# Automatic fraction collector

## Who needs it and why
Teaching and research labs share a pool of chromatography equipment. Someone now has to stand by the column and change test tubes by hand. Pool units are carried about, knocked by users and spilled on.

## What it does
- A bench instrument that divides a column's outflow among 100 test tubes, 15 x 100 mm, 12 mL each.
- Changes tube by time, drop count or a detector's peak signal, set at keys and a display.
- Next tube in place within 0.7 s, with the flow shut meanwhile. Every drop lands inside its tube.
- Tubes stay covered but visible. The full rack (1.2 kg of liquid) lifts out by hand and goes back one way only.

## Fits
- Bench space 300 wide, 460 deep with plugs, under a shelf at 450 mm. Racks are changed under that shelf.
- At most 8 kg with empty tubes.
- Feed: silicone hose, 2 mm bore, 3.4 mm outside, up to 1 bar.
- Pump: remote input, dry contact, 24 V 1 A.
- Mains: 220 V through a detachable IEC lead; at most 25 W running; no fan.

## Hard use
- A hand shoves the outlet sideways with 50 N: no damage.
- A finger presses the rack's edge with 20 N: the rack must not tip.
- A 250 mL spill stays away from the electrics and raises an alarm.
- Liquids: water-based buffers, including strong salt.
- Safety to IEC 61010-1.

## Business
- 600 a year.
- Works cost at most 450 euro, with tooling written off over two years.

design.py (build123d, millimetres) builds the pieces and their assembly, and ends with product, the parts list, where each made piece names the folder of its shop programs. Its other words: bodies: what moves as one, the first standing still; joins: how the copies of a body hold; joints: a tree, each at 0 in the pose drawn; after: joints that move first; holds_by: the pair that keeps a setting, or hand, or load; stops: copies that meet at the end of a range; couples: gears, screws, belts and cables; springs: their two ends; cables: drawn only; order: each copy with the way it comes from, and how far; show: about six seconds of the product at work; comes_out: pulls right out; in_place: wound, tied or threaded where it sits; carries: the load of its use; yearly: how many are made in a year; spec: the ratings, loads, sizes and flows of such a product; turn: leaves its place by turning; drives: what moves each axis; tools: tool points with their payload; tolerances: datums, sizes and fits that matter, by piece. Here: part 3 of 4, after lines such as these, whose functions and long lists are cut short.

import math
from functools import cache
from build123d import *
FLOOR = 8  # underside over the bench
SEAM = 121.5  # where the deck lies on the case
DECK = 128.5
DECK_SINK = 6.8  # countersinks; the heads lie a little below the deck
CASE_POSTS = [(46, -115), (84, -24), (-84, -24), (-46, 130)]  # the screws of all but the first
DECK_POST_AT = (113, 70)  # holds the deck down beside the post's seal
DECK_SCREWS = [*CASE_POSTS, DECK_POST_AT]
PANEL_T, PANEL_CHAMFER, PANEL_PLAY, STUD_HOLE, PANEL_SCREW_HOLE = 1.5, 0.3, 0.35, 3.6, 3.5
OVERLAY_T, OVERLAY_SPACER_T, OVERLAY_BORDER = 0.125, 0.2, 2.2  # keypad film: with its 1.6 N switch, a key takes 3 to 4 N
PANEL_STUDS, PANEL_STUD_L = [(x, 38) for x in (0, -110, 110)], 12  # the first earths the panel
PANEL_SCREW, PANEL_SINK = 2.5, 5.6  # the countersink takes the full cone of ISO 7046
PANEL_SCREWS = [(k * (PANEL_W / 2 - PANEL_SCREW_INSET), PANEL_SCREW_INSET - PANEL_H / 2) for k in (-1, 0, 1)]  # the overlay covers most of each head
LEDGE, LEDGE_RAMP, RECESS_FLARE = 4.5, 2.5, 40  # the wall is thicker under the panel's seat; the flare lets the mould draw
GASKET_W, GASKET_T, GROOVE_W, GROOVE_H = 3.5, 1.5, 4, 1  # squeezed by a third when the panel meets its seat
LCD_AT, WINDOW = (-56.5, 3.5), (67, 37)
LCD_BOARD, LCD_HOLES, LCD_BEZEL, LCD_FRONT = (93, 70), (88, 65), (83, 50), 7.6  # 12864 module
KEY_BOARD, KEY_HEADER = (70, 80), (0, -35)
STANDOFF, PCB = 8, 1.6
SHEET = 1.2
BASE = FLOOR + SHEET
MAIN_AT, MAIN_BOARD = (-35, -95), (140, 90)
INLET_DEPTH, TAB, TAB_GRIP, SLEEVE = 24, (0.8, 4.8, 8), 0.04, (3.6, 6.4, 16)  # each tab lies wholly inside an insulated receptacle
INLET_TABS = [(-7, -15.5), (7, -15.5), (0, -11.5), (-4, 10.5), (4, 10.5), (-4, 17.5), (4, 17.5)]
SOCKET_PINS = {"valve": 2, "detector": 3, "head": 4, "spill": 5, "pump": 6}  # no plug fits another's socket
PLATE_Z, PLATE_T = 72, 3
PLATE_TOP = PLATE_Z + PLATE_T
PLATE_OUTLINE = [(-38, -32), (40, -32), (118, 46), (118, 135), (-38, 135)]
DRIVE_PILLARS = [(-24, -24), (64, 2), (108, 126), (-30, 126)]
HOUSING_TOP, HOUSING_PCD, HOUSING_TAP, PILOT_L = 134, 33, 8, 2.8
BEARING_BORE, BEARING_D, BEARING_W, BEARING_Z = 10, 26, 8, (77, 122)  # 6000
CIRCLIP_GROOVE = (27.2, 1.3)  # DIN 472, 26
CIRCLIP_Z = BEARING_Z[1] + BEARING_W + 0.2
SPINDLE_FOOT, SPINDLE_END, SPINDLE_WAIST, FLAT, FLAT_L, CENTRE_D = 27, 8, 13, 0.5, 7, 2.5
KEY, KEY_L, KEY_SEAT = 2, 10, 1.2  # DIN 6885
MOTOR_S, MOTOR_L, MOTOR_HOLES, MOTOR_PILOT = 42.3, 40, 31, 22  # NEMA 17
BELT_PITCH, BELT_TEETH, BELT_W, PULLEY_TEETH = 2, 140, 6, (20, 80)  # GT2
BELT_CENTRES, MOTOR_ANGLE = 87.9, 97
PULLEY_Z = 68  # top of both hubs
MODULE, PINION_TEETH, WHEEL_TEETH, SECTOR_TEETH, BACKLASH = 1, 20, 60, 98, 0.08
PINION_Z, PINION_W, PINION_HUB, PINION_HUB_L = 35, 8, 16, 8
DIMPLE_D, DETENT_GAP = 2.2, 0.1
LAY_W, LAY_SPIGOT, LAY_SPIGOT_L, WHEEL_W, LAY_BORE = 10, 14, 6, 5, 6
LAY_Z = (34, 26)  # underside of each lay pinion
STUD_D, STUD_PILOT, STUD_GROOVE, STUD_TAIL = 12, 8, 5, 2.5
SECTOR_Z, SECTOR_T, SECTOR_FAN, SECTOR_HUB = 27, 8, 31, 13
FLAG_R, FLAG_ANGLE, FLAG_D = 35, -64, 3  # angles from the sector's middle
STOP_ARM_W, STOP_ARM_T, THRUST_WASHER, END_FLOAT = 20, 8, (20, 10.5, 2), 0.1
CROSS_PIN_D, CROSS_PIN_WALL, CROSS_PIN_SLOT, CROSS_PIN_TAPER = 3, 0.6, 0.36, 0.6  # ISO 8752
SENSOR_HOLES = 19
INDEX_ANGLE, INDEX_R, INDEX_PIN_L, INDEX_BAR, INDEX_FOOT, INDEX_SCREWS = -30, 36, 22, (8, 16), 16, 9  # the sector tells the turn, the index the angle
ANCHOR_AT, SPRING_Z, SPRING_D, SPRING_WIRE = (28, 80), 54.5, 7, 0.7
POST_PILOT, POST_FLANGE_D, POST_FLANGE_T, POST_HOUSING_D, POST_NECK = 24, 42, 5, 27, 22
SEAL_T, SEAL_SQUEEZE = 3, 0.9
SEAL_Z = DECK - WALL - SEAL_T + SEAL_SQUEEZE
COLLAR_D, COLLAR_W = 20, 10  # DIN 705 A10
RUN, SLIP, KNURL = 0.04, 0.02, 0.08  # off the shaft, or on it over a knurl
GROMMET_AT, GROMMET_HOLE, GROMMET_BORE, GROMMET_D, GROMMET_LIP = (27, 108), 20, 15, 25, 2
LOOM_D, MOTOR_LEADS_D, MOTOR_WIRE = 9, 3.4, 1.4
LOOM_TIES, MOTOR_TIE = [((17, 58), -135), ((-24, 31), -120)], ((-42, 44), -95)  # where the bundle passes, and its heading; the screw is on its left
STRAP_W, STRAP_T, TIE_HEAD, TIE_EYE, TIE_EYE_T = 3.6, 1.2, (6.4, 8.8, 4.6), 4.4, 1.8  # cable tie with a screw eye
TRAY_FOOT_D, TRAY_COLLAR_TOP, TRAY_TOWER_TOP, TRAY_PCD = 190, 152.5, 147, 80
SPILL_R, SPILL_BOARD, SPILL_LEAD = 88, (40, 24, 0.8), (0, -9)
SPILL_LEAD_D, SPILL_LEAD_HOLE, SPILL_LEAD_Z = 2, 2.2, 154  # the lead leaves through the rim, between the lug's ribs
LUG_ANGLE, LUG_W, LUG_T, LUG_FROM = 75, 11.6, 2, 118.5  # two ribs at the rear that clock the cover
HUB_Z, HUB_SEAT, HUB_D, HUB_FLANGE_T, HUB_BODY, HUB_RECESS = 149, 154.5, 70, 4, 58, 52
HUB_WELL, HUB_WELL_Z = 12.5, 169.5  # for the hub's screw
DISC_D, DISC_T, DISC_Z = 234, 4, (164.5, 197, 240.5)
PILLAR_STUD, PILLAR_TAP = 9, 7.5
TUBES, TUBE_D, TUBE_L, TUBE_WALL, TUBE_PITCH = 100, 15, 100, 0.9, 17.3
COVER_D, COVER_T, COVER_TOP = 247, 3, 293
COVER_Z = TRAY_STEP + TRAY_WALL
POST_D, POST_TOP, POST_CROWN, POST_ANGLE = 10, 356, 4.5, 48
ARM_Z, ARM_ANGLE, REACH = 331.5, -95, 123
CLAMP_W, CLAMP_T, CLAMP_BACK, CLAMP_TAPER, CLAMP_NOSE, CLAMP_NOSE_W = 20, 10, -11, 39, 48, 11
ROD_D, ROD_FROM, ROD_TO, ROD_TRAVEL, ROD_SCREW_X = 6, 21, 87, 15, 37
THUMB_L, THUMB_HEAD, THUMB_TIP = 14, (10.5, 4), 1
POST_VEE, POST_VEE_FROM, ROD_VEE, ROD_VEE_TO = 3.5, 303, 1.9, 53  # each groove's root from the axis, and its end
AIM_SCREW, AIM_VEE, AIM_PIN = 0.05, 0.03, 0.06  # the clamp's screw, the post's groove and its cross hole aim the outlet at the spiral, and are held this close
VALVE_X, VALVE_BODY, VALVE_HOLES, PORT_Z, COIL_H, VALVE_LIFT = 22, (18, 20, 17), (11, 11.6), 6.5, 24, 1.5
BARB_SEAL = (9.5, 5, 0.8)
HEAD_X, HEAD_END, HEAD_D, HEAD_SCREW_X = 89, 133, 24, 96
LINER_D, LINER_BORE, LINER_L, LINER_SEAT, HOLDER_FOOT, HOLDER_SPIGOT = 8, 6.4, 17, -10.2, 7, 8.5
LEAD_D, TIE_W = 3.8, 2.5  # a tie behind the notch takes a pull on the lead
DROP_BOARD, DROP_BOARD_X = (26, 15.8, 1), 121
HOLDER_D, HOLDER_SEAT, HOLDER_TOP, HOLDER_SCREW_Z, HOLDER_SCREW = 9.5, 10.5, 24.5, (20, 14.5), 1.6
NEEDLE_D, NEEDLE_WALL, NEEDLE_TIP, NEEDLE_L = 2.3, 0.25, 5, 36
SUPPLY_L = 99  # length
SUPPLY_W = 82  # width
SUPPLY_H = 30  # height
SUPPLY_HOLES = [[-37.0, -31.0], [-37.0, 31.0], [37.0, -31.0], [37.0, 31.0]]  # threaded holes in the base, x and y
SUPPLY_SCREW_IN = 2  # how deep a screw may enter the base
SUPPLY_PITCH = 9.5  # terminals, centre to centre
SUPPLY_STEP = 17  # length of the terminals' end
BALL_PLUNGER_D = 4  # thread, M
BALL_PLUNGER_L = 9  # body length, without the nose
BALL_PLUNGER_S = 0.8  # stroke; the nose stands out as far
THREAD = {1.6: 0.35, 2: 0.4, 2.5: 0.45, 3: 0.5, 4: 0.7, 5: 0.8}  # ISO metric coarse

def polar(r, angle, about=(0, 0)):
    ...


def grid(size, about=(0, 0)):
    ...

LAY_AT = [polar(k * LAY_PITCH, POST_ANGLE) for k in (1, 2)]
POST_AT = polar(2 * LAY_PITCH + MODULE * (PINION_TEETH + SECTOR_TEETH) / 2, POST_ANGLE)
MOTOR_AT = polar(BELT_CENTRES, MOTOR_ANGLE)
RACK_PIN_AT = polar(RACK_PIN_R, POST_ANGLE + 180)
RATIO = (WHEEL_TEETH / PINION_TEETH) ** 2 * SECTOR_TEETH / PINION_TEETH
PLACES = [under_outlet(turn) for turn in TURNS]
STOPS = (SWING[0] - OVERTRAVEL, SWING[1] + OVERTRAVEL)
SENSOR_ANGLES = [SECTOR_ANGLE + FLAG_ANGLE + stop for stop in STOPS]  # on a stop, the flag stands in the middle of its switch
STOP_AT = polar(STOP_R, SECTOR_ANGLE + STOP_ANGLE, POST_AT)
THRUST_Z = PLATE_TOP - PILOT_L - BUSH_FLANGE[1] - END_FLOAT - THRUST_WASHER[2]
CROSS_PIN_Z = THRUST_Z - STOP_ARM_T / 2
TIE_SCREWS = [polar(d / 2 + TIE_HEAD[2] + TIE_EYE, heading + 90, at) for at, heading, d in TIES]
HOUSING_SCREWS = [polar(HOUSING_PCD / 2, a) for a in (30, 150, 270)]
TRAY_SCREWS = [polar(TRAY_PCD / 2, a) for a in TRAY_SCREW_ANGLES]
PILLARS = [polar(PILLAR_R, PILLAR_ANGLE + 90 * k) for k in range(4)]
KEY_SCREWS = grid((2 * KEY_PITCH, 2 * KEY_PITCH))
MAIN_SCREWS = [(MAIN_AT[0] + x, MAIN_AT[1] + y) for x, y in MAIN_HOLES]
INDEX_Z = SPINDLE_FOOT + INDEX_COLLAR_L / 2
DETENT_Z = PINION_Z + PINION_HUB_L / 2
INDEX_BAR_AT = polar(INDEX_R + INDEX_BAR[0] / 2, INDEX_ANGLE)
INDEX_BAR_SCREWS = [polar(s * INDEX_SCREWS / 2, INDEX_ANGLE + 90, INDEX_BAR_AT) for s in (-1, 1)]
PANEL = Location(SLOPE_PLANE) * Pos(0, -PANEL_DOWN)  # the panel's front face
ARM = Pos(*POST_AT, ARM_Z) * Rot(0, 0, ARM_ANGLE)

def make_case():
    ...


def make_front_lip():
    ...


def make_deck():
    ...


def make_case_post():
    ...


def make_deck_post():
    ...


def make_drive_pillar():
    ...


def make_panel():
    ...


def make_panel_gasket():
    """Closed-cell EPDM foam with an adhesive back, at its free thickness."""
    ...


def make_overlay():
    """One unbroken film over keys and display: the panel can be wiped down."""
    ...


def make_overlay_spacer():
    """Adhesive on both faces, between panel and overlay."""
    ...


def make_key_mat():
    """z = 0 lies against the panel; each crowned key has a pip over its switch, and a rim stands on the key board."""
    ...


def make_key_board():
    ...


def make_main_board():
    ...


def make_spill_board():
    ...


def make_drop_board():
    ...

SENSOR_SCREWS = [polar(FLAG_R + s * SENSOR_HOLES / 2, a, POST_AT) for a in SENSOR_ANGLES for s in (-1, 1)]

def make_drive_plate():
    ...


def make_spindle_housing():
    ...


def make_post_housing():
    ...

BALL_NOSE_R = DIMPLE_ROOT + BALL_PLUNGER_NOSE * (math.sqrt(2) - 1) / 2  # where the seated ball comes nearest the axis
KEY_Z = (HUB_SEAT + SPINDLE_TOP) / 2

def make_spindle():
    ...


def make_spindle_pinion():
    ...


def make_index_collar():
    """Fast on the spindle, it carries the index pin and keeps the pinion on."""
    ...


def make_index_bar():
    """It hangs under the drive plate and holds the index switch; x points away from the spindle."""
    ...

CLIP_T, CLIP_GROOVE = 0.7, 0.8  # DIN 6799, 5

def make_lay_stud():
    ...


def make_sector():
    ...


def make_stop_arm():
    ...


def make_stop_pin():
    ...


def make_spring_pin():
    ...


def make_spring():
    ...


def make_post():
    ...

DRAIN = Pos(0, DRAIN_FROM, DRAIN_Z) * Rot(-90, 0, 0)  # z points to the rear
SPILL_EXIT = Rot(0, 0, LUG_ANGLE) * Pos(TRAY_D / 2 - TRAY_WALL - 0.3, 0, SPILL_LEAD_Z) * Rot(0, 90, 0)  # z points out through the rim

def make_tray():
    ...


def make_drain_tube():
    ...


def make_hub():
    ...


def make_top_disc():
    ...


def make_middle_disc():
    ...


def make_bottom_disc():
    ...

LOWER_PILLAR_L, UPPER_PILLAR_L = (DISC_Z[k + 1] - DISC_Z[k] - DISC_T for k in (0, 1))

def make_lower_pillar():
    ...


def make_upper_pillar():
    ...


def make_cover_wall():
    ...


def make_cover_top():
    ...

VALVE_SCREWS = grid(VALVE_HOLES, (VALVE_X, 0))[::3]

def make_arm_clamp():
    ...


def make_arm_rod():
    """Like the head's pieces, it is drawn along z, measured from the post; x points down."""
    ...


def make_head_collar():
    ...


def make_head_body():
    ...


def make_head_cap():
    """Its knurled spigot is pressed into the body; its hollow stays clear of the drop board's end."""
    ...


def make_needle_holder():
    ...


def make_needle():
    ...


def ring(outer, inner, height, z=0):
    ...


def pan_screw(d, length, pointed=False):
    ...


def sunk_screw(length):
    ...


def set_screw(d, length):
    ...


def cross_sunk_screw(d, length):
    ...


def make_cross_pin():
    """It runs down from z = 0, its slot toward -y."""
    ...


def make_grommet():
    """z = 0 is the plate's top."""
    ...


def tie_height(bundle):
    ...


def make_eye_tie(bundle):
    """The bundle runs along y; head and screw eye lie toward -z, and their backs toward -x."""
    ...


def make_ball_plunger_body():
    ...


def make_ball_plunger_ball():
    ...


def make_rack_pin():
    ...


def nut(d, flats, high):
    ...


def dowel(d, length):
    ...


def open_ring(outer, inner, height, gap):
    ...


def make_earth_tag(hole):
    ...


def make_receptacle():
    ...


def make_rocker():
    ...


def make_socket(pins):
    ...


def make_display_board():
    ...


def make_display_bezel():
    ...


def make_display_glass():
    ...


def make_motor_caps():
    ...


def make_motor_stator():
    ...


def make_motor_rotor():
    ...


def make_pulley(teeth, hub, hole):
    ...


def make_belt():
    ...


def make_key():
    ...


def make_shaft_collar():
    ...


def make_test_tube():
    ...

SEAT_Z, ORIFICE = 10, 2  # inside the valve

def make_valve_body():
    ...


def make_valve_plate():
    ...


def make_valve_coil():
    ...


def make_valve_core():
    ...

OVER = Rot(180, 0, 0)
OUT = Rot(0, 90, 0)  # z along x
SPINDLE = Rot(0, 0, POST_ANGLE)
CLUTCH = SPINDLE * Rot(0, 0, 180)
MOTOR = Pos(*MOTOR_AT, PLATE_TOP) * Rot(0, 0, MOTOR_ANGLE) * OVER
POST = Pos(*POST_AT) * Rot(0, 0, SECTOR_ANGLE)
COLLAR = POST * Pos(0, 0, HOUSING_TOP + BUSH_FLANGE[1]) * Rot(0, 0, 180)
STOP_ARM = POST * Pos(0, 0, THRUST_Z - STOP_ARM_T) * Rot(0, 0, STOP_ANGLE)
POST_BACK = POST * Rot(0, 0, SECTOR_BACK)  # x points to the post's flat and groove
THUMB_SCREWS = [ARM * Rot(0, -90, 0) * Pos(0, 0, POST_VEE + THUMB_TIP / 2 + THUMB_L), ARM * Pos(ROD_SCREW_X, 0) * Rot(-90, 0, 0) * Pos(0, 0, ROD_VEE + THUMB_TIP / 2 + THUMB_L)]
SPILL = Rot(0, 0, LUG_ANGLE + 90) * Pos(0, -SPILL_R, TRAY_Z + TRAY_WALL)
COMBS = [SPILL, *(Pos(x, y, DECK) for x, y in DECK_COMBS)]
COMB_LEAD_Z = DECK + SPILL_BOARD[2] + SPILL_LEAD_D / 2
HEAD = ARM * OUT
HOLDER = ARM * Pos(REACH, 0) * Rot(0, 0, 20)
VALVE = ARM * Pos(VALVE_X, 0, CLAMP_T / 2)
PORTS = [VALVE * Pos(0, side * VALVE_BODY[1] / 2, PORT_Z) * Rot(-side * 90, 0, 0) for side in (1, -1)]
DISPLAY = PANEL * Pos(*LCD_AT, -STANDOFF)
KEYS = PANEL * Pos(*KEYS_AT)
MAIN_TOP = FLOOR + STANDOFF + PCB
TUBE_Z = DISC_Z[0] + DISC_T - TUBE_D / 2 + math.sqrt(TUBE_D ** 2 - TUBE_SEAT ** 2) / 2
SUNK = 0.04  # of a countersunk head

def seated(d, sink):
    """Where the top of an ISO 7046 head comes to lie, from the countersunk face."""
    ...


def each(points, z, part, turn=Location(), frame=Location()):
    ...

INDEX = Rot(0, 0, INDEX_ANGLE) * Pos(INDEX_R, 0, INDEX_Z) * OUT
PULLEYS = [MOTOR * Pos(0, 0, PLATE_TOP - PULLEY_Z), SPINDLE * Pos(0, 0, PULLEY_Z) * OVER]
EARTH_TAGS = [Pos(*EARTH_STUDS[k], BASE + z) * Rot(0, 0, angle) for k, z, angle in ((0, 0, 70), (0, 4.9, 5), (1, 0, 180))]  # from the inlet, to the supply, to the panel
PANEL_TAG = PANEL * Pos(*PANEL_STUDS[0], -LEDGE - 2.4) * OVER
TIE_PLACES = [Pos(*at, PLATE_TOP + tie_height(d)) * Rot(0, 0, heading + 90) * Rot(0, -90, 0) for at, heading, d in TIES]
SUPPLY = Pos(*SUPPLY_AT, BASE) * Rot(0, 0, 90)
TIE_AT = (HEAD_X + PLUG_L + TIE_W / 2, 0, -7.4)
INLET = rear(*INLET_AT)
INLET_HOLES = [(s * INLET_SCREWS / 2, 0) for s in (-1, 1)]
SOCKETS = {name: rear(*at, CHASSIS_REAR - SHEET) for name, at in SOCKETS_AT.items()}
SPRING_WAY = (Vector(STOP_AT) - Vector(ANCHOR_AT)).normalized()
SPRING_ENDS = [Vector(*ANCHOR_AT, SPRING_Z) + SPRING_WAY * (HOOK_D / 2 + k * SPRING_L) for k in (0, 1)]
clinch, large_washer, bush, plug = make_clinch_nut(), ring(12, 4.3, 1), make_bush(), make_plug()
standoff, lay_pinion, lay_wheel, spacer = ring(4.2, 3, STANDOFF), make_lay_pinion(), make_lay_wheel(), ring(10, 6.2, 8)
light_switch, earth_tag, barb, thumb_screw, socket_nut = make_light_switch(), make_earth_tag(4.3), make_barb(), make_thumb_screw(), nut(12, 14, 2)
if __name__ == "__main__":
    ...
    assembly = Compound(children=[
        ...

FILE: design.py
        INLET * Pos(0, 14, 2) * Rot(0, -9, 0) * make_rocker(),  # Rocker-1
        *each(INLET_TABS, -INLET_DEPTH, make_receptacle(), frame=INLET),  # Receptacle
        *each(INLET_HOLES, 3 - SUNK, sunk_screw(8), frame=INLET),  # Inlet screw
        SOCKETS["detector"] * make_socket(SOCKET_PINS["detector"]),  # Detector socket-1
        SOCKETS["valve"] * make_socket(SOCKET_PINS["valve"]),  # Valve socket-1
        SOCKETS["head"] * make_socket(SOCKET_PINS["head"]),  # Head socket-1
        SOCKETS["spill"] * make_socket(SOCKET_PINS["spill"]),  # Spill socket-1
        SOCKETS["pump"] * make_socket(SOCKET_PINS["pump"]),  # Pump socket-1
        *[place * Pos(0, 0, SHEET) * socket_nut for place in SOCKETS.values()],  # Socket nut
        SOCKETS["valve"] * plug,  # Valve plug-1
        SOCKETS["head"] * plug,  # Head plug-1
        SOCKETS["spill"] * plug,  # Spill plug-1
        Pos(*MAIN_AT, FLOOR + STANDOFF) * make_main_board(),  # Main board-1
        *each(MAIN_SCREWS, MAIN_TOP, pan_screw(3, 6)) + each(KEY_SCREWS, -STANDOFF - PCB, pan_screw(3, 6), OVER, KEYS),  # Board screw
        *each(CASE_POSTS, BASE, make_case_post()),  # Case post
        Pos(*DECK_POST_AT, PLATE_TOP) * make_deck_post(),  # Deck post-1
        *each(CASE_POSTS, FLOOR, pan_screw(3, 8), OVER) + each([DECK_POST_AT], PLATE_Z, pan_screw(3, 8), OVER),  # Case post screw
        *each(DRIVE_PILLARS, BASE, make_drive_pillar()),  # Drive pillar
        *each(DRIVE_PILLARS, FLOOR, pan_screw(4, 8), OVER) + each(DRIVE_PILLARS, PLATE_TOP, pan_screw(4, 8)),  # Drive screw
        Pos(0, 0, PLATE_Z) * make_drive_plate(),  # Drive plate-1
        Pos(*GROMMET_AT, PLATE_TOP) * make_grommet(),  # Grommet-1
        *[place * make_eye_tie(LOOM_D) for place in TIE_PLACES[:-1]],  # Loom tie
        TIE_PLACES[-1] * make_eye_tie(MOTOR_LEADS_D),  # Motor tie-1
        *each(TIE_SCREWS, PLATE_TOP + TIE_EYE_T, pan_screw(4, 6)),  # Tie screw
        Pos(0, 0, PLATE_TOP) * make_spindle_housing(),  # Spindle housing-1
        Pos(*POST_AT, PLATE_TOP) * make_post_housing(),  # Post housing-1
        *each(HOUSING_SCREWS, PLATE_Z, pan_screw(3, 8), OVER) + each(HOUSING_SCREWS, PLATE_Z, pan_screw(3, 8), OVER, Pos(*POST_AT)),  # Housing screw
        SPINDLE * make_spindle(),  # Spindle-1
        *[Pos(0, 0, z) * ring(15.1, BEARING_BORE, BEARING_W) for z in BEARING_Z],  # Inner ring
        *[Pos(0, 0, z) * ring(BEARING_D, 15.2, BEARING_W) for z in BEARING_Z],  # Outer ring
        Pos(0, 0, CIRCLIP_Z + 0.05) * open_ring(CIRCLIP_GROOVE[0], 22, 1.2, 5),  # Circlip-1
        MOTOR * make_motor_caps(),  # Motor caps-1
        MOTOR * make_motor_stator(),  # Motor stator-1
        MOTOR * make_motor_rotor(),  # Motor rotor-1
        *each(grid((MOTOR_HOLES, MOTOR_HOLES)), PLATE_T, pan_screw(3, 6), frame=MOTOR),  # Motor screw
        PULLEYS[0] * make_pulley(PULLEY_TEETH[0], 16, 5),  # Motor pulley-1
        PULLEYS[1] * make_pulley(PULLEY_TEETH[1], 18, SPINDLE_END),  # Spindle pulley-1
        MOTOR * Pos(2 + 5, 0, PLATE_TOP - PULLEY_Z + 3.5) * OUT * set_screw(3, 5),  # Set screw-1
        SPINDLE * Pos(SPINDLE_END / 2 - FLAT + 5, 0, PULLEY_Z - 3.5) * OUT * set_screw(3, 5),  # Set screw-2
        SPINDLE * Pos(SPINDLE_END / 2 - FLAT + 5, 0, INDEX_Z) * OUT * set_screw(3, 5),  # Set screw-3
        PULLEYS[0] * Pos(0, 2.5 + 5, 3.5) * Rot(-90, 0, 0) * set_screw(3, 5),  # Set screw-4
        PULLEYS[1] * Pos(0, (SPINDLE_END - SLIP) / 2 + 5, 3.5) * Rot(-90, 0, 0) * set_screw(3, 5),  # Set screw-5
        Pos(0, 0, PULLEY_Z - 11.5) * Rot(0, 0, MOTOR_ANGLE) * make_belt(),  # Belt-1
        CLUTCH * Pos(0, 0, PINION_Z) * make_spindle_pinion(),  # Spindle pinion-1
        CLUTCH * Pos(SPINDLE_END / 2 + DETENT_GAP, 0, DETENT_Z) * Rot(0, -90, 0) * make_ball_plunger_body(),  # Detent body-1
        CLUTCH * Pos(BALL_NOSE_R + BALL_PLUNGER_S, 0, DETENT_Z) * Rot(0, -90, 0) * make_ball_plunger_ball(),  # Detent ball-1
        SPINDLE * Pos(0, 0, SPINDLE_FOOT) * make_index_collar(),  # Index collar-1
        SPINDLE * Pos(0, SPINDLE_END / 2, INDEX_Z) * Rot(-90, 0, 0) * dowel(FLAG_D, INDEX_PIN_L),  # Index pin-1

        Pos(*INDEX_BAR_AT) * Rot(0, 0, INDEX_ANGLE) * make_index_bar(),  # Index bar-1
        *each([(s * SENSOR_HOLES / 2, 0) for s in (-1, 1)], -3, pan_screw(3, 8), OVER, INDEX) + each(INDEX_BAR_SCREWS, PLATE_TOP, pan_screw(3, 8)),  # Index screw
        *each(LAY_AT, 0, make_lay_stud()),  # Lay stud
        *each(LAY_AT, PLATE_TOP, large_washer),  # Large washer
        *each(LAY_AT, PLATE_TOP + 1, pan_screw(4, 8)),  # Stud screw
        *[Pos(*at, z) * SPINDLE * lay_pinion for at, z in zip(LAY_AT, LAY_Z)],  # Lay pinion
        *[Pos(*at, z + LAY_W) * SPINDLE * Rot(0, 0, 180 / WHEEL_TEETH) * lay_wheel for at, z in zip(LAY_AT, LAY_Z)],  # Lay wheel
        *[Pos(*at, z) * spacer for at, z in zip(LAY_AT, (LAY_Z[1], LAY_Z[1] + LAY_W + LAY_SPIGOT_L))],  # Spacer
        *each(LAY_AT, LAY_Z[1] - CLIP_T, open_ring(11, STUD_GROOVE, CLIP_T, 4.1), Rot(0, 0, 180)),  # E-clip
        Pos(*POST_AT, PLATE_TOP - PILOT_L) * OVER * bush,  # Bush-1
        Pos(*POST_AT, HOUSING_TOP) * bush,  # Bush-2
        POST_BACK * Pos(0, 0, SECTOR_Z) * make_post(),  # Post-1
        COLLAR * make_shaft_collar(),  # Shaft collar-1
        COLLAR * Pos((POST_D - RUN) / 2 + 5, 0, COLLAR_W / 2) * OUT * set_screw(5, 5),  # Collar screw-1
        Pos(*POST_AT, THRUST_Z) * ring(*THRUST_WASHER),  # Thrust washer-1
        STOP_ARM * make_stop_arm(),  # Stop arm-1
        STOP_ARM * Pos(0, -STOP_ARM_W / 2, STOP_ARM_T / 2) * Rot(90, 0, 0) * Rot(0, 0, 90) * make_cross_pin(),  # Cross pin-1
        POST * Pos(0, 0, SECTOR_Z) * make_sector(),  # Sector-1
        POST_BACK * Pos(POST_D / 2 - FLAT + 8, 0, SECTOR_Z + SECTOR_T / 2) * OUT * set_screw(4, 8),  # Sector screw-1
        POST * Pos(*polar(FLAG_R, FLAG_ANGLE), SECTOR_Z) * dowel(FLAG_D, 36),  # Flag pin-1
        Pos(*STOP_AT, THRUST_Z) * make_stop_pin(),  # Stop pin-1
        Pos(*ANCHOR_AT, PLATE_Z) * OVER * make_spring_pin(),  # Spring pin-1
        Location(Plane(SPRING_ENDS[0], z_dir=SPRING_WAY)) * make_spring(),  # Spring-1
        *[Pos(*polar(FLAG_R, a, POST_AT), PLATE_Z) * Rot(0, 0, a) * light_switch for a in SENSOR_ANGLES] + [INDEX * light_switch],  # Light switch
        *each(SENSOR_SCREWS, PLATE_Z - 3, pan_screw(3, 6), OVER),  # Switch screw
        Location() * make_case(),  # Case-1
        Location() * make_front_lip(),  # Front lip-1
        PANEL * Pos(0, 0, -PANEL_T - GROOVE_H) * make_panel_gasket(),  # Panel gasket-1
        PANEL * Pos(0, 0, -PANEL_T) * make_panel(),  # Panel-1
        *each(PANEL_STUDS, 0, dowel(3, PANEL_STUD_L), OVER, PANEL),  # Panel stud
        *each(PANEL_STUDS, -LEDGE, nut(3, 5.5, 2.4), OVER, PANEL) + [PANEL_TAG * Pos(0, 0, 0.8) * nut(3, 5.5, 2.4)],  # Panel nut
        PANEL_TAG * make_earth_tag(3.2),  # Panel tag-1
        *each(PANEL_SCREWS, seated(PANEL_SCREW, PANEL_SINK), cross_sunk_screw(PANEL_SCREW, 8), frame=PANEL),  # Panel screw
        *each(PANEL_SCREWS, -LEDGE, nut(PANEL_SCREW, 5, 2), OVER, PANEL),  # Panel screw nut
        PANEL * make_overlay_spacer(),  # Overlay spacer-1
        PANEL * Pos(0, 0, OVERLAY_SPACER_T) * make_overlay(),  # Overlay-1
        *each(grid(LCD_HOLES, LCD_AT), 0, ring(4.2, 2.5, STANDOFF), OVER, PANEL),  # Display standoff
        DISPLAY * make_display_board(),  # Display board-1
        DISPLAY * make_display_bezel(),  # Display bezel-1
        DISPLAY * make_display_glass(),  # Display glass-1
        *each(grid(LCD_HOLES), -PCB, pan_screw(2.5, 6), OVER, DISPLAY),  # Display screw
        KEYS * Pos(0, 0, -PANEL_T) * make_key_mat(),  # Key mat-1
        KEYS * Pos(0, 0, -STANDOFF - PCB) * make_key_board(),  # Key board-1
        Pos(0, 0, SEAM) * make_deck(),  # Deck-1
        *each(DECK_SCREWS, DECK + seated(3, DECK_SINK), cross_sunk_screw(3, 16)),  # Deck screw
        Pos(*POST_AT, SEAL_Z) * ring(POST_HOUSING_D, POST_NECK, SEAL_T),  # Deck seal-1
        Location() * make_tray(),  # Tray-1
        *each(TRAY_SCREWS, TRAY_TOWER_TOP, pan_screw(2.9, 25, True)),  # Tray screw
        DRAIN * make_drain_tube(),  # Drain tube-1
        *[place * make_spill_board() for place in COMBS],  # Spill board
        SPILL_EXIT * ring(SPILL_LEAD_D + 2, SPILL_LEAD_D, TIE_W, -TIE_W),  # Spill tie-1
        SPINDLE * Pos(SPINDLE_END / 2 - KEY_SEAT, 0, KEY_Z) * OUT * make_key(),  # Key-1
        SPINDLE * make_hub(),  # Hub-1
        Pos(0, 0, HUB_WELL_Z) * ring(12, 3.2, 1),  # Hub washer-1
        Pos(0, 0, HUB_WELL_Z + 1) * pan_screw(3, 8),  # Hub screw-1
        Pos(*RACK_PIN_AT, HUB_SEAT) * make_rack_pin(),  # Rack pin-1
        Pos(0, 0, DISC_Z[0]) * make_bottom_disc(),  # Bottom disc-1
        Pos(0, 0, DISC_Z[1]) * make_middle_disc(),  # Middle disc-1
        Pos(0, 0, DISC_Z[2]) * make_top_disc(),  # Top disc-1
        *each(PILLARS, DISC_Z[0] + DISC_T, make_lower_pillar()),  # Lower pillar
        *each(PILLARS, DISC_Z[1] + DISC_T, make_upper_pillar()),  # Upper pillar
        *each(PILLARS, DISC_Z[0] + SUNK, sunk_screw(10), OVER) + each(PILLARS, DISC_Z[2] + DISC_T - SUNK, sunk_screw(10)),  # Rack screw
        *each(PLACES, TUBE_Z, make_test_tube()),  # Test tube
        Pos(0, 0, COVER_Z) * Rot(0, 0, LUG_ANGLE) * make_cover_wall(),  # Cover wall-1
        Pos(0, 0, COVER_TOP - COVER_T) * make_cover_top(),  # Cover top-1
        ARM * make_arm_clamp(),  # Arm clamp-1
        *[place * thumb_screw for place in THUMB_SCREWS],  # Thumb screw
        VALVE * make_valve_body(),  # Valve body-1
        VALVE * Pos(0, 0, VALVE_BODY[2]) * make_valve_plate(),  # Valve plate-1
        VALVE * Pos(0, 0, VALVE_BODY[2]) * make_valve_coil(),  # Valve coil-1
        VALVE * make_valve_core(),  # Valve core-1
        VALVE * Pos(0, 0, SEAT_Z) * dowel(6, 18),  # Valve plunger-1
        *[place * ring(*BARB_SEAL) for place in PORTS],  # Barb washer
        *[place * Pos(0, 0, BARB_SEAL[2]) * barb for place in PORTS],  # Barb
        *each(VALVE_SCREWS, SUNK - CLAMP_T / 2, sunk_screw(16), OVER, ARM),  # Valve screw
        HEAD * make_arm_rod(),  # Arm rod-1
        HEAD * make_head_collar(),  # Head collar-1
        HEAD * make_head_body(),  # Head body-1
        HEAD * Pos(0, 0, HEAD_END) * make_head_cap(),  # Head cap-1
        ARM * Pos(HEAD_SCREW_X, 0, HEAD_D / 2) * pan_screw(2, 5),  # Head screw-1
        ARM * Pos(DROP_BOARD_X, 0) * OVER * make_drop_board(),  # Drop board-1
        ARM * Pos(*TIE_AT) * OUT * ring(LEAD_D + 2, LEAD_D, TIE_W, -TIE_W / 2),  # Lead tie-1
        ARM * Pos(REACH, 0, LINER_SEAT) * ring(LINER_D, LINER_BORE, LINER_L),  # Liner-1
        HOLDER * make_needle_holder(),  # Needle holder-1
        ARM * Pos(REACH, 0, NEEDLE_TIP) * make_needle(),  # Needle-1
        *[HOLDER * Pos(-NEEDLE_D / 2 - 4, 0, z) * Rot(0, -90, 0) * pan_screw(HOLDER_SCREW, 4) for z in HOLDER_SCREW_Z],  # Needle screw
    ])


# ---- The product

def copies(name, last, first=1):
    return [f"{name}-{k}" for k in range(first, last + 1)]


def made(material, finish, *names, **more):
    return {name: {"folder": name.lower().replace(" ", "_"), "material": material, "finish": finish, **more} for name in names}


def standard(what, *names, **more):
    return {name: {"bought": what, **more} for name in names}


def unit(what, material, finish, grams, *threads, **more):
    return {"bought": what, "material": material, "finish": finish, "grams": grams, **({"threads": list(threads)} if threads else {}), **more}


def thread(d, start, end, male=False, pitch=None):
    return {"male": male, "d": d, "pitch": pitch or THREAD[d], "from": list(start), "to": list(end)}


def point(place, *at):
    return [round(v, 3) for v in (place * Pos(*at)).position]


def way(place, *along):
    return [round(v, 5) for v in (place * Pos(*along)).position - place.position]


def put(names, come, travel=40):
    return {"put": [names] if isinstance(names, str) else names, "from": list(come), "travel": travel}


def group(name, first, *rest):
    return {"group": name, "steps": [{"put": [first] if isinstance(first, str) else first}, *rest]}


def hinge(name, at, **more):
    return {"name": name, "type": "hinge", "on": "frame", "moves": name, "at": [*at, PLATE_Z], "axis": [0, 0, 1], **more}


def cable(d, finish, *through):
    """Through points on the frame, or (body, point), or (body, point, direction)."""
    points = [p if isinstance(p[0], str) else ("frame", p) for p in through]
    legs = [(Vector(*b[1]) - Vector(*a[1])).normalized() for a, b in zip(points, points[1:])]
    headings = [[round(v, 3) for v in (a + b).normalized()] for a, b in zip(legs[:1] + legs, legs + legs[-1:])]
    return {"d": d, "finish": finish, "through": [[p[0], list(p[1]), list(p[2]) if len(p) > 2 else heading] for p, heading in zip(points, headings)]}


ABOVE, BELOW, BEHIND, INSIDE = (0, 0, 1), (0, 0, -1), (0, 1, 0), (0, -1, 0)
FACE, BACK = way(PANEL, 0, 0, 1), way(PANEL, 0, 0, -1)
AHEAD, ASTERN, RIGHT, LEFT = (way(ARM, *v) for v in ((1, 0, 0), (-1, 0, 0), (0, 1, 0), (0, -1, 0)))
STEPPER = "hybrid stepper motor 42BYGH40, NEMA 17, D shaft 5, 1.7 A, 0.42 N m"
MAINS = "IEC appliance inlet with switch and fuse, C14, 10 A, screwed"
POWER = "enclosed power supply 12 V 50 W, 4.2 A, 99 x 82 x 30"
LCD = "graphic LCD module 12864, 128 x 64 dots, 93 x 70, 5 V"
SOLENOID = "two-way solenoid valve, normally shut, M5 ports, 12 V 3 W"
DETENT = "ball plunger M4 x 9, slot, steel, 4 to 9 N"
CREAM = "#ebe7dc plastic"
SOCKET_THREAD = thread(12, (0, 0, 0), (0, 0, 9.5), True, 1)
HEAD_PIECES = ["Arm rod-1", "Head collar-1", "Head body-1", "Head cap-1", "Head screw-1", "Drop board-1", "Lead tie-1", "Liner-1", "Needle holder-1", "Needle-1", *copies("Needle screw", 2)]
VALVE_PIECES = ["Valve body-1", "Valve plate-1", "Valve coil-1", "Valve core-1"]
MOTOR_PIECES = ["Motor caps-1", "Motor stator-1", "Motor rotor-1"]
DISPLAY_PIECES = ["Display board-1", "Display bezel-1", "Display glass-1"]

# Sockets of the main board, from its middle, and where their plugs' leads leave
HEADERS = {"supply": (-54, 37), "motor": (-35, 37), "valve": (-16, 37), "detector": (-2, 37), "head": (14, 37), "home": (30, 37), "end": (44, 37),
           "index": (57, 28), "spill": (62, 16), "pump": (-24, -17), "display": (-31, -37), "keys": (28, -37)}


def header(name, aside=0):
    return ("frame", (MAIN_AT[0] + HEADERS[name][0] + aside, MAIN_AT[1] + HEADERS[name][1], MAIN_TOP + 7), BELOW)


def terminal(k, heading=INSIDE):
    """The supply's terminals: live, neutral, earth, minus, plus."""
    return ("frame", point(SUPPLY, SUPPLY_L / 2 - 5, 3 - SUPPLY_W / 2 + SUPPLY_PITCH * (k + 0.5), SUPPLY_H - 11.8), heading)


def tab(k, sense=1):
    """A wire's way out of its receptacle, or into it. Tabs: neutral, live, earth; neutral and live into the switch; the same out of it."""
    return [("frame", point(INLET, *INLET_TABS[k], -INLET_DEPTH - depth), way(INLET, 0, 0, -sense)) for depth in (TAB[2], SLEEVE[2])][::sense]


def barrel(tag, sense=1):
    return ("frame", point(tag, 16, 0, 2), way(tag, sense, 0, 0))


def cups(name):
    return ("frame", point(SOCKETS[name], 0, 0, -9), INSIDE)


def switch_lead(k):
    """Where the lead leaves the end switch (0) or the home switch (1)."""
    return ("frame", (*polar(FLAG_R + 6.5, SENSOR_ANGLES[k], POST_AT), PLATE_Z - 11), (*polar(1, SENSOR_ANGLES[k]), 0))


def strand(stations, r, angle):
    """One lead of a bundle. Stations are (x, y, z, heading, climb); the lead lies r from their line, at an angle from its left toward its top."""
    places = [Pos(x, y, z) * Rot(0, 0, heading) * Rot(0, -climb, 0) for x, y, z, heading, climb in stations]
    return [("frame", point(place, 0, *polar(r, angle)), way(place, 1, 0, 0)) for place in places]


def loom(d, angle=None):
    """A lead's way through the grommet and both ties, and over the plate's front edge; without an angle it is the middle one."""
    z = PLATE_TOP + tie_height(LOOM_D)
    stations = [(*GROMMET_AT, PLATE_Z - 1, -90, 90), (*GROMMET_AT, PLATE_TOP + 2, -90, 90), (GROMMET_AT[0], GROMMET_AT[1] - 16, z + 10, -90, 0),
                *((*at, z, heading, 0) for at, heading in LOOM_TIES), (-30, PLATE_OUTLINE[0][1] + 2, z + 1, -90, -8)]
    return strand(stations, 0 if angle is None else (LOOM_D - d) / 2, angle or 0)


def motor_lead(k):
    """The four wires lie in a square in their tie."""
    (x, y), heading = MOTOR_TIE
    tied = strand([(x, y, PLATE_TOP + tie_height(MOTOR_LEADS_D), heading, 0)], (MOTOR_LEADS_D - MOTOR_WIRE) / 2, (225, 135, 315, 45)[k])
    return [("frame", point(MOTOR, 3 - 2 * k, -MOTOR_S / 2, 5 - MOTOR_L), way(MOTOR, 0, -1, 0)), *tied, (2.5 * k - 62, -20, 66), header("motor", 2.5 * k - 3.75)]


product = {
    "name": "Automatic fraction collector, 100 tubes",
    "yearly": 600,
    "pieces": {
        **made("ABS V0", CREAM, "Case", "Front lip", "Deck"),  # flame-retardant: they enclose the mains wiring and the supply
        **made("ABS", "black plastic", "Tray", "Drain tube"),
        **made("steel DC01", "zinc steel", "Chassis", "Hatch"),
        **made("steel DC01", "#5c6068 paint", "Panel"),
        **made("PET", "clear", "Overlay"),
        **made("PET", "#d6d6d8 plastic", "Overlay spacer"),
        **made("foam", "black rubber", "Panel gasket"),
        **made("silicone", "#1d3f8c plastic", "Key mat"),
        **made("FR4", "green", "Main board", "Key board", "Drop board", "Spill board"),
        **made("aluminium 6061-T6", "aluminium", "Case post", "Deck post", "Drive pillar", "Index bar", "Index collar", "Spindle housing", "Post housing", "Hub", "Arm clamp", "Head collar"),
        **made("mild steel S235", "zinc steel", "Drive plate", "Sector", "Stop arm"),
        **made("stainless steel 303", "stainless steel", "Spindle", "Lay stud", "Stop pin", "Spring pin", "Post", "Arm rod"),
        **made("stainless steel 316", "stainless steel", "Needle"),
        **made("stainless steel 304", "stainless steel", "Spring"),
        **made("brass C360", "brass", "Spindle pinion", "Lay pinion"),
        **made("brass C360", "nickel", "Lower pillar", threads=[thread(3, (0, 0, LOWER_PILLAR_L), (0, 0, LOWER_PILLAR_L - PILLAR_TAP))]),
        **made("brass C360", "nickel", "Upper pillar", threads=[thread(3, (0, 0, -2), (0, 0, -PILLAR_STUD), True)]),
        **made("acetal (POM)", "white plastic", "Lay wheel"),
        **made("acetal (POM)", "black plastic", "Head body", "Head cap", "Needle holder"),
        **made("PVC", "#6b5f66 plastic", "Bottom disc", "Middle disc", "Top disc"),
        **made("acrylic", "clear", "Cover wall", "Cover top"),
        **standard("ISO7045 M1.6x4", "Needle screw", material="stainless steel A2", finish="blackened stainless steel"),
        **standard("ISO7045 M2x5", "Head screw"),
        **standard("ISO7045 M2.5x6", "Display screw"),
        **standard("ISO7045 M3x4", "Supply screw"),
        **standard("ISO7045 M3x6", "Foot screw", "Hatch screw", "Board screw", "Motor screw", "Switch screw"),
        **standard("ISO7045 M3x8", "Case post screw", "Housing screw", "Index screw", "Hub screw"),
        **standard("ISO7045 M4x6", "Tie screw"),
        **standard("ISO7045 M4x8", "Drive screw", "Stud screw"),
        **standard("ISO10642 M3x8", "Inlet screw"),
        **standard("ISO10642 M3x10", "Rack screw", material="stainless steel A2", finish="stainless steel"),
        **standard("ISO10642 M3x16", "Valve screw", material="stainless steel A2", finish="stainless steel"),
        **standard("ISO4026 M3x5", "Set screw"),
        **standard("ISO4026 M4x8", "Sector screw"),
        **standard("ISO4026 M5x5", "Collar screw"),
        **standard("TAPPING 2.9x25", "Tray screw"),
        **standard("ISO4032 M2.5", "Panel screw nut"),
        **standard("ISO4032 M3", "Panel nut"),
        **standard("ISO4032 M4", "Earth nut"),
        **standard("ISO7089 M3", "Supply washer"),
        **standard("ISO7089 M10", "Thrust washer"),
        **standard("CLINCH M3", "Clinch nut"),
        **standard("STANDOFF M3x8", "Standoff"),
        **standard("STANDOFF M2.5x8", "Display standoff"),
        **standard(f"STUD M3x{PANEL_STUD_L}", "Panel stud"),
        **standard("STUD M4x15", "Earth stud"),
        **standard("ISO2338 3x22", "Index pin"),
        **standard("ISO2338 3x36", "Flag pin"),
        **standard("DIN6799 5", "E-clip", flexible=True),
        **standard("BEARING 6000", "Inner ring", "Outer ring"),
        "Circlip": unit("internal circlip DIN 472, 26 x 1.2", "spring steel", "blackened steel", 1.1, flexible=True),
        "Large washer": unit("large washer ISO 7093 M4", "stainless steel", "stainless steel", 0.8),
        "Hub washer": unit("penny washer M3, 3.2 x 12 x 1", "stainless steel", "stainless steel", 0.8),
        "Lock washer": unit("spring lock washer M3, DIN 127 B, 3.1 x 6.2 x 0.8", "zinc steel", "zinc steel", 0.11),
        "Earth washer": unit("spring lock washer M4, DIN 127 B, 4.1 x 7.6 x 0.9", "zinc steel", "zinc steel", 0.19),
        "Lead tie": unit("nylon cable tie, 2.5 wide", "PA66", "white plastic", 0.1),
        "Spill tie": unit("nylon cable tie, 2.5 wide", "PA66", "white plastic", 0.1),
        "Panel screw": unit("countersunk screw ISO 7046 M2.5 x 8", "stainless steel A2", "stainless steel", 0.3, thread(PANEL_SCREW, (0, 0, -1.5), (0, 0, -8), True)),
        "Deck screw": unit("countersunk screw ISO 7046 M3 x 16", "zinc steel", "zinc steel", 0.8, thread(3, (0, 0, -1.65), (0, 0, -16), True)),
        "Cross pin": unit("slotted spring pin ISO 8752 3 x 20, heavy duty, 6.32 kN", "spring steel", "oiled spring steel", 0.66),
        "Grommet": unit("rubber grommet for a 20 mm hole, 20 x 15, 3 mm panel", "rubber", "black rubber", 2.2, flexible=True),
        **{name: unit("screw-mount nylon cable tie, 3.6 wide, eye for M4", "PA66", "white plastic", 0.8) for name in ("Loom tie", "Motor tie")},
        "Barb washer": unit("sealing washer M5, 5 x 9.5 x 0.8, black nylon", "PA6", "black plastic", 0.05),
        "Rack pin": unit("dowel pin 4 m6 x 18 with a tapered nose", "stainless steel", "stainless steel", 1.6),
        "Detent body": unit(DETENT, "mild steel", "blackened steel", 0.67, thread(BALL_PLUNGER_D, (0, 0, -BALL_PLUNGER_L), (0, 0, 0), True)),
        "Detent ball": unit(DETENT, "hardened steel", "hardened steel", 0.064),
        "Receptacle": unit("fully insulated crimp receptacle for tabs 4.8 x 0.8, 1.5 mm2, 300 V", "PA66", "blue plastic", 0.7),
        "Key": unit("parallel key DIN 6885 A 2 x 2 x 10", "steel C45", "steel", 0.3),
        "Spacer": unit("spacer sleeve 6.2 x 10 x 8, nylon", "PA6", "white plastic", 0.45),
        "Bush": unit("flanged sintered bush 10 x 16 x 10, flange 22 x 3", "sintered bronze", "bronze", 12),
        "Shaft collar": unit("shaft collar DIN 705 A10", "stainless steel", "stainless steel", 18, thread(5, (5, 0, COLLAR_W / 2), (10, 0, COLLAR_W / 2))),
        "Deck seal": unit("closed-cell foam washer 22 x 27 x 3, EPDM", "EPDM foam rubber", "black rubber", 0.1),
        "Foot": unit("rubber foot 15 x 8, screw hole M3, 5 kg", "rubber", "black rubber", 1.6),
        "Earth tag": unit("ring terminal M4, 1.5 mm2", "tinned copper", "tin", 0.8),
        "Panel tag": unit("ring terminal M3, 1.5 mm2", "tinned copper", "tin", 0.8),
        "Supply": unit(POWER, "aluminium", "aluminium", 230, *(thread(3, (x, y, 0), (x, y, SUPPLY_SCREW_IN)) for x, y in SUPPLY_HOLES)),
        "Terminal cover": unit(POWER, "PC", "clear", 1.5),
        "Inlet": unit(MAINS, "PA6", "black plastic", 28),
        "Rocker": unit(MAINS, "PC", "red plastic", 1.5),
        **{f"{name.title()} socket": unit(f"GX aviation connector, 12 mm panel socket, {pins} pins, 125 V, {5 if pins < 5 else 3} A", "zinc alloy", "nickel", 6, SOCKET_THREAD)
           for name, pins in SOCKET_PINS.items()},
        **{f"{name.title()} plug": unit(f"GX aviation plug GX12-{pins}, {pins} contacts, 125 V, {5 if pins < 5 else 3} A", "zinc alloy", "nickel", 12,
              thread(12, (0, 0, 4.5), (0, 0, 9.5), pitch=1)) for name, pins in SOCKET_PINS.items() if name in ("valve", "head", "spill")},
        "Socket nut": unit("panel nut M12 x 1", "brass", "nickel", 1, thread(12, (0, 0, 0), (0, 0, 2), pitch=1)),
        "Display board": unit(LCD, "FR4", "green", 21),
        "Display bezel": unit(LCD, "mild steel", "black paint", 12),
        "Display glass": unit(LCD, "glass", "#5c9be0 plastic", 36),
        "Motor caps": unit(STEPPER, "die-cast aluminium", "aluminium", 53, *(thread(3, (x, y, 0), (x, y, -4.5)) for x, y in grid((MOTOR_HOLES, MOTOR_HOLES)))),
        "Motor stator": unit(STEPPER, "laminated steel", "black paint", 160),
        "Motor rotor": unit(STEPPER, "stainless steel 303", "ground steel", 67),
        "Motor pulley": unit("timing pulley GT2, 20 teeth, 6 mm belt, bore 5", "aluminium 6061", "aluminium", 6,
              thread(3, (2.5, 0, 3.5), (8, 0, 3.5)), thread(3, (0, 2.5, 3.5), (0, 8, 3.5))),
        "Spindle pulley": unit("timing pulley GT2, 80 teeth, 6 mm belt, bore 8", "aluminium 6061", "aluminium", 52,
              thread(3, (4, 0, 3.5), (9, 0, 3.5)), thread(3, (0, 4, 3.5), (0, 9, 3.5))),
        "Belt": unit(f"timing belt round-tooth {BELT_PITCH} mm, {BELT_W} wide, endless, {BELT_PITCH * BELT_TEETH} long, {BELT_TEETH} teeth", "rubber", "black rubber", 2.1,
              flexible=True),
        "Light switch": unit("slotted photo sensor, 5 mm gap, 5 V, with lead", "PBT", "black plastic", 3),
        "Test tube": unit("test tube 15 x 100, 12 mL", "glass", "clear", 9),
        "Thumb screw": unit("knurled thumb screw M4 x 14, cone point, head 10.5 x 4", "brass", "nickel", 4, thread(4, (0, 0, 0), (0, 0, -THUMB_L), True)),
        "Valve body": unit(SOLENOID, "brass", "brass", 40, *(thread(3, (x, y, 0), (x, y, 7.5)) for x, y in grid(VALVE_HOLES)[::3]),
              *(thread(5, (0, s * 10, PORT_Z), (0, s * 5.5, PORT_Z)) for s in (-1, 1))),
        "Valve plate": unit(SOLENOID, "mild steel", "nickel", 2),
        "Valve coil": unit(SOLENOID, "copper in epoxy", "black plastic", 33),
        "Valve core": unit(SOLENOID, "stainless steel", "chrome", 16),
        "Valve plunger": unit(SOLENOID, "stainless steel", "stainless steel", 4),
        "Barb": unit("hose barb fitting M5, hose 2 mm", "stainless steel", "chrome", 4, thread(5, (0, 0, 0), (0, 0, -4), True)),
        "Liner": unit("glass tube 8 x 0.8 x 17", "glass", "clear", 0.8),
    },
    "bodies": {
        "frame": ["Chassis-1"],
        "rack": ["Spindle-1", *copies("Inner ring", 2), "Spindle pulley-1", "Set screw-2", "Set screw-3", "Set screw-5", "Spindle pinion-1", "Detent body-1", "Detent ball-1",
                 "Index collar-1", "Index pin-1", "Key-1", "Hub-1", "Hub washer-1", "Hub screw-1", "Rack pin-1", "Bottom disc-1",
                 "Middle disc-1", "Top disc-1", *copies("Lower pillar", 4), *copies("Upper pillar", 4), *copies("Rack screw", 8), *copies("Test tube", TUBES)],
        "motor": ["Motor rotor-1", "Motor pulley-1", "Set screw-1", "Set screw-4"],
        "first lay gear": ["Lay pinion-1", "Lay wheel-1"],
        "second lay gear": ["Lay pinion-2", "Lay wheel-2"],
        "post": ["Post-1", "Shaft collar-1", "Collar screw-1", "Thrust washer-1", "Stop arm-1", "Cross pin-1", "Sector-1", "Sector screw-1", "Flag pin-1", "Stop pin-1"],
        "arm": ["Arm clamp-1", *VALVE_PIECES, *copies("Barb washer", 2), *copies("Barb", 2), *copies("Valve screw", 2)],
        "post screw": ["Thumb screw-1"],
        "rod screw": ["Thumb screw-2"],
        "head": HEAD_PIECES,
        "plunger": ["Valve plunger-1"],
        "rocker": ["Rocker-1"],
        "terminal cover": ["Terminal cover-1"],
    },
    # The set screws, the ball plunger and the screws of hub, studs, motor and supply go in with thread locker, the supply's at 0.3 N m.
    # The three panel screws stand below the gasket; sealant fills their holes and countersinks before the overlay goes on.
    "joins": [
        *([name, "Chassis-1", "press"] for name in [*copies("Clinch nut", 12), *copies("Standoff", 6), *copies("Earth stud", 2)]),
        *([name, "Panel-1", "press"] for name in [*copies("Standoff", 10, 7), *copies("Display standoff", 4), *copies("Panel stud", 3)]),
        *([f"Inner ring-{k}", "Spindle-1", "press"] for k in (1, 2)),
        *([f"Outer ring-{k}", "Spindle housing-1", "press"] for k in (1, 2)),
        *([f"Bush-{k}", "Post housing-1", "press"] for k in (1, 2)),
        *([f"Lay wheel-{k}", f"Lay pinion-{k}", "press"] for k in (1, 2)),
        *([f"E-clip-{k}", f"Lay stud-{k}", "snap"] for k in (1, 2)),
        ["Circlip-1", "Spindle housing-1", "snap"], ["Grommet-1", "Drive plate-1", "snap"],
        ["Cross pin-1", "Stop arm-1", "press"], ["Cross pin-1", "Post-1", "press"],
        ["Flag pin-1", "Sector-1", "press"], ["Stop pin-1", "Stop arm-1", "press"], ["Spring pin-1", "Drive plate-1", "press"], ["Rack pin-1", "Hub-1", "press"],
        ["Index pin-1", "Index collar-1", "press"], *([name, "Inlet-1", "press"] for name in copies("Receptacle", len(INLET_TABS))),
        ["Front lip-1", "Case-1", "glue"], ["Drain tube-1", "Tray-1", "glue"],  # ABS cement
        ["Cover top-1", "Cover wall-1", "glue"],  # solvent cement, in a jig that takes slot and notch
        ["Overlay spacer-1", "Panel-1", "glue"], ["Overlay-1", "Overlay spacer-1", "glue"], ["Spill board-1", "Tray-1", "glue"], ["Panel gasket-1", "Case-1", "glue"],  # adhesive film
        *([name, "Deck-1", "glue"] for name in copies("Spill board", 5, 2)),  # likewise
        ["Cover wall-1", "Tray-1", "rests"], ["Bottom disc-1", "Hub-1", "rests"],
        *([name, "Bottom disc-1", "rests"] for name in copies("Test tube", TUBES)),
        ["Arm rod-1", "Head collar-1", "press"], ["Head cap-1", "Head body-1", "press"], ["Needle holder-1", "Head body-1", "press"],
    ],

    "joints": [
        hinge("rack", (0, 0), range=[round(-stop * RATIO, 1) for stop in STOPS[::-1]]),
        hinge("motor", MOTOR_AT),
        hinge("first lay gear", LAY_AT[0]),
        hinge("second lay gear", LAY_AT[1]),
        hinge("post", POST_AT, range=[round(stop, 2) for stop in STOPS]),
        *({"name": name, "type": "screw", "on": "arm", "moves": name, "at": point(place, 0, 0, 0), "axis": way(place, 0, 0, 1), "pitch": THREAD[4], "range": [0, turns * 360], "comes_out": True}
          for name, place, turns in zip(("post screw", "rod screw"), THUMB_SCREWS, (10, 11))),
        # With its screw two turns out, the clamp slides and swings on the post and comes off its top; the rod slides and turns in the clamp, and its screw holds it up to 14 mm out.
        {"name": "height", "type": "turn-slide", "on": "post", "moves": "arm", "at": [*POST_AT, ARM_Z], "axis": [0, 0, 1],
         "range": {"slide": [COVER_TOP + HEAD_D / 2 - ARM_Z, POST_TOP + CLAMP_T / 2 - ARM_Z], "turn": [-180, 180]}, "comes_out": True, "holds_by": ["Thumb screw-1", "Post-1"],
         "after": {"post screw": 720}},
        {"name": "reach", "type": "turn-slide", "on": "arm", "moves": "head", "at": point(ARM, ROD_SCREW_X, 0, 0), "axis": AHEAD,
         "range": {"slide": [-ROD_TRAVEL, CLAMP_NOSE - ROD_FROM], "turn": [-90, 90]}, "comes_out": True, "holds_by": ["Thumb screw-2", "Arm rod-1"], "after": {"rod screw": 720}},
        {"name": "valve", "type": "slide", "on": "arm", "moves": "plunger", "at": point(VALVE, 0, 0, SEAT_Z), "axis": [0, 0, 1], "range": [0, VALVE_LIFT]},
        {"name": "mains switch", "type": "hinge", "on": "frame", "moves": "rocker", "at": point(INLET, 0, 14, 2), "axis": [0, 0, 1], "range": [0, 18],
              "holds_by": ["Inlet-1", "Rocker-1"]},
        {"name": "terminal cover", "type": "hinge", "on": "frame", "moves": "terminal cover", "at": point(SUPPLY, SUPPLY_L / 2 - SUPPLY_STEP + 0.3, 0, SUPPLY_H - 0.5),
         "axis": way(SUPPLY, 0, -1, 0), "range": [0, 95], "holds_by": "hand"},
    ],
    "stops": [
        *({"joint": "post", "at": round(stop, 2), "between": ["Stop pin-1", "Drive plate-1"]} for stop in STOPS),
        {"joint": "post screw", "at": 0, "between": ["Thumb screw-1", "Post-1"]},
        {"joint": "rod screw", "at": 0, "between": ["Thumb screw-2", "Arm rod-1"]},
        {"joint": "height.slide", "at": COVER_TOP + HEAD_D / 2 - ARM_Z, "between": ["Head body-1", "Cover top-1"]},
        {"joint": "reach.slide", "at": -ROD_TRAVEL, "between": ["Arm rod-1", "Arm clamp-1"]},
        {"joint": "valve", "at": 0, "between": ["Valve plunger-1", "Valve body-1"]},
        {"joint": "valve", "at": VALVE_LIFT, "between": ["Valve plunger-1", "Valve core-1"]},
    ],
    "couples": [
        {"follows": "motor", "drive": "rack", "between": ["Motor pulley-1", "Spindle pulley-1"], "belt": "Belt-1"},
        {"follows": "first lay gear", "drive": "rack", "ratio": -PINION_TEETH / WHEEL_TEETH, "between": ["Lay wheel-1", "Spindle pinion-1"]},
        {"follows": "second lay gear", "drive": "first lay gear", "ratio": -PINION_TEETH / WHEEL_TEETH, "between": ["Lay wheel-2", "Lay pinion-1"]},
        {"follows": "post", "drive": "second lay gear", "ratio": -PINION_TEETH / SECTOR_TEETH, "between": ["Sector-1", "Lay pinion-2"]},
    ],
    "tolerances": {
        "Arm clamp": {"general": "ISO 2768-mK", "datums": [[CLAMP_TAPER, 0, CLAMP_T / 2], [0, 0, 0], [VALVE_X, 0, 0]],
                      "features": [{"at": [(CLAMP_BACK - POST_D / 2) / 2, 0, 0], "d": 4, "position": AIM_SCREW}]},
        "Post": {"general": "ISO 2768-mK", "datums": [[(RUN - POST_D) / 2, 0, HOUSING_TOP - SECTOR_Z]],
                 "features": [*({"at": [POST_VEE + THUMB_TIP / 2, side * THUMB_TIP / 2, ARM_Z - SECTOR_Z], "place": AIM_VEE} for side in (-1, 1)),
                              {"at": [0, 0, CROSS_PIN_Z - SECTOR_Z], "d": CROSS_PIN_D, "position": AIM_PIN}]},
    },
    "springs": [{"copy": "Spring-1", "from": ["frame", list(SPRING_ENDS[0])], "to": ["post", list(SPRING_ENDS[1])]}],
    "drives": [
        {"joint": "rack", "by": ["Motor stator-1", "Motor rotor-1"], "rated": 0.6, "peak": 0.9, "speed": 120, "brake": False},  # 0.25 N m at 1 A, through 4 to 1
        {"joint": "valve", "by": ["Valve coil-1", "Valve plunger-1"], "rated": 5, "peak": 8, "speed": 50},
    ],
    "tools": [{"on": "Needle-1", "at": point(ARM, REACH, 0, NEEDLE_TIP), "payload_kg": 0.01}, {"on": "Bottom disc-1", "at": [0, 0, DISC_Z[1]], "payload_kg": 1.2}],
    "carries": [{"on": ["Bottom disc-1"], "newtons": 12}],
    # Mains, 220 V 0.2 A: inlet, fuse T1A, two-pole switch, supply. Earth: inlet to the chassis stud under a nut of its own, then to the supply.
    # The panel's earth wire comes with the case and goes on the second stud once the case is down; the flat cables are plugged in then too, all through the open deck.
    # 12 V from the supply to the main board, fused at 2 A: stepper by the A4988 (1 A a phase, four wires); valve 0.25 A by a MOSFET with its diode (2-pin socket and lead).
    # 5 V 0.2 A from the board's converter: controller, display (20-way flat cable, one row at both ends) and key matrix (flat cable), drop head (4-pin socket and lead, comparator),
    # home, end and index light switches (a lead each), spill combs in parallel (5-pin socket, two leads in its plug, comparator), detector input (3-pin socket).
    # On the main board, leads with unlike pins have unlike plugs: supply VH 2; valve XH 2, light switches XH 3, motor XH 4; spill PH 2, detector PH 3, head PH 4, pump PH 5.
    # Pump: a relay, 17 mA, lies across the valve's coil; its dry changeover contact, 24 V 1 A, goes to the pump's remote input (6-pin socket). The pump runs only while the valve is open.
    # On the stop key, a spill, or the home or end switch, the controller stops the stepper and drops the valve, and with it the pump; so does a power cut.
    # Homing runs to the home switch and on to the index. If the index is not at its due step, the clutch has slipped: the spindle
    # then turns on, with the post on its stop, to the next index, where the ball drops into its dimple again.
    "cables": [
        cable(2, "brown plastic", *tab(1), ("frame", (-76, 89, 46), ABOVE), *tab(4, -1)),
        cable(2, "blue plastic", *tab(0), ("frame", (-60, 89, 46), ABOVE), *tab(3, -1)),
        cable(2, "brown plastic", *tab(6), (-60, 86, 67), (-43, 94, 46), terminal(0)),
        cable(2, "blue plastic", *tab(5), (-55, 91, 60), (-50, 97, 38), terminal(1)),
        cable(2, "#8fbf2f plastic", *tab(2), ("frame", (-68, 92, 29), BELOW), (-77, 101, 22), (-88, 108, 20), (-90, 118, 16), (-96, 121, 12),
              barrel(EARTH_TAGS[0], -1)),
        cable(2, "#8fbf2f plastic", barrel(EARTH_TAGS[1]), (-72, 98, 18), (-61, 92, 25), terminal(2)),
        cable(2, "#8fbf2f plastic", barrel(PANEL_TAG), (30, -124, 94), (36, -96, 66), (40, -88, 30), (50, -88, 13), barrel(EARTH_TAGS[2], -1)),
        cable(2, "black plastic", terminal(3, BEHIND), (-76, 91, 30), (-94, 88, 38), (-98, 66, 50), (-98, 0, 50), (-96, -36, 46), header("supply", -2)),
        cable(2, "red plastic", terminal(4, BEHIND), (-84, 87, 34), (-91, 82, 42), (-93, 64, 51), (-93, 0, 51), (-92, -36, 46), header("supply", 2)),
        *(cable(MOTOR_WIRE, f"{colour} plastic", *motor_lead(k)) for k, colour in enumerate(("red", "blue", "green", "black"))),
        cable(3, "black plastic", cups("valve"), (17, 114, 41), (23, 107, 57), *loom(3, 210), (-42, -52, 66), header("valve")),
        cable(3, "grey plastic", cups("detector"), (1, 110, 36), (23, 102, 46), *loom(3, 270), (-33, -50, 62), header("detector")),
        cable(3, "black plastic", cups("head"), (31, 115, 43), *loom(3), (-25, -54, 70), header("head")),
        cable(3, "white plastic", cups("pump"), (-4, 116, 57), (12, 110, 57), *loom(3, 150), (-46, -82, 68), header("pump")),
        cable(2.5, "black plastic", switch_lead(1), (39, 101, 60), *loom(2.5, 330), (-16, -50, 64), header("home")),
        cable(2.5, "black plastic", switch_lead(0), (52, 131, 60), (43, 125, 58), (34, 115, 60), *loom(2.5, 30), (-7, -53, 70), header("end")),
        cable(2, "white plastic", cups("spill"), (19, 118, 59), *loom(2, 90), (-20, -58, 82), (12, -74, 60), header("spill")),
        cable(SPILL_LEAD_D, "black rubber", ("frame", point(SPILL, *SPILL_LEAD, SPILL_BOARD[2]), ABOVE),
              *(("frame", point(SPILL_EXIT, 0, 0, out), way(SPILL_EXIT, 0, 0, 1)) for out in (-15, -TIE_W / 2, 5)), (36, 164, 130), (16, 190, 72),
              ("frame", point(SOCKETS["spill"], 0, 0, 35), INSIDE)),
        # The deck's combs are linked round the tray's foot and share the plug of the tray's comb
        *(cable(SPILL_LEAD_D, "black rubber", (*a, COMB_LEAD_Z), (*b, COMB_LEAD_Z))
          for a, b in (((81, -106), (-81, -106)), ((-108, -97), (-108, 116)), ((-81, 125), (28, 125)))),
        cable(SPILL_LEAD_D, "black rubber", ("frame", (28, 133, COMB_LEAD_Z), BEHIND), (22, 160, 129), (9, 188, 74),
              ("frame", point(SOCKETS["spill"], 2.5, 0, 35), INSIDE)),
        cable(2.5, "black plastic", ("frame", point(INDEX, 0, -3.5, -3), way(INDEX, 0, -1, 0)), (23, -34, 34), (22, -54, 42), header("index")),
        cable(1, "grey plastic", ("frame", point(DISPLAY, -16, LCD_HOLES[1] / 2, -10.1), BACK), (-71, -122, 78), (-69, -140, 66), (-68, -158, 54), (-67, -140, 42), header("display")),
        cable(1, "grey plastic", ("frame", point(KEYS, *KEY_HEADER, -STANDOFF - PCB - 7), BACK), (62, -178, 34), (36, -168, 30), (10, -150, 46), header("keys")),
        cable(3.2, "black rubber", ("arm", point(VALVE, 0, 19, VALVE_BODY[2] + COIL_H - 6.5), RIGHT), ("arm", (127, 86, 345), BELOW), (113, 112, 282), (112, 140, 230),
              (70, 185, 120), (20, 205, 52), ("frame", point(SOCKETS["valve"], 0, 0, 35), INSIDE)),
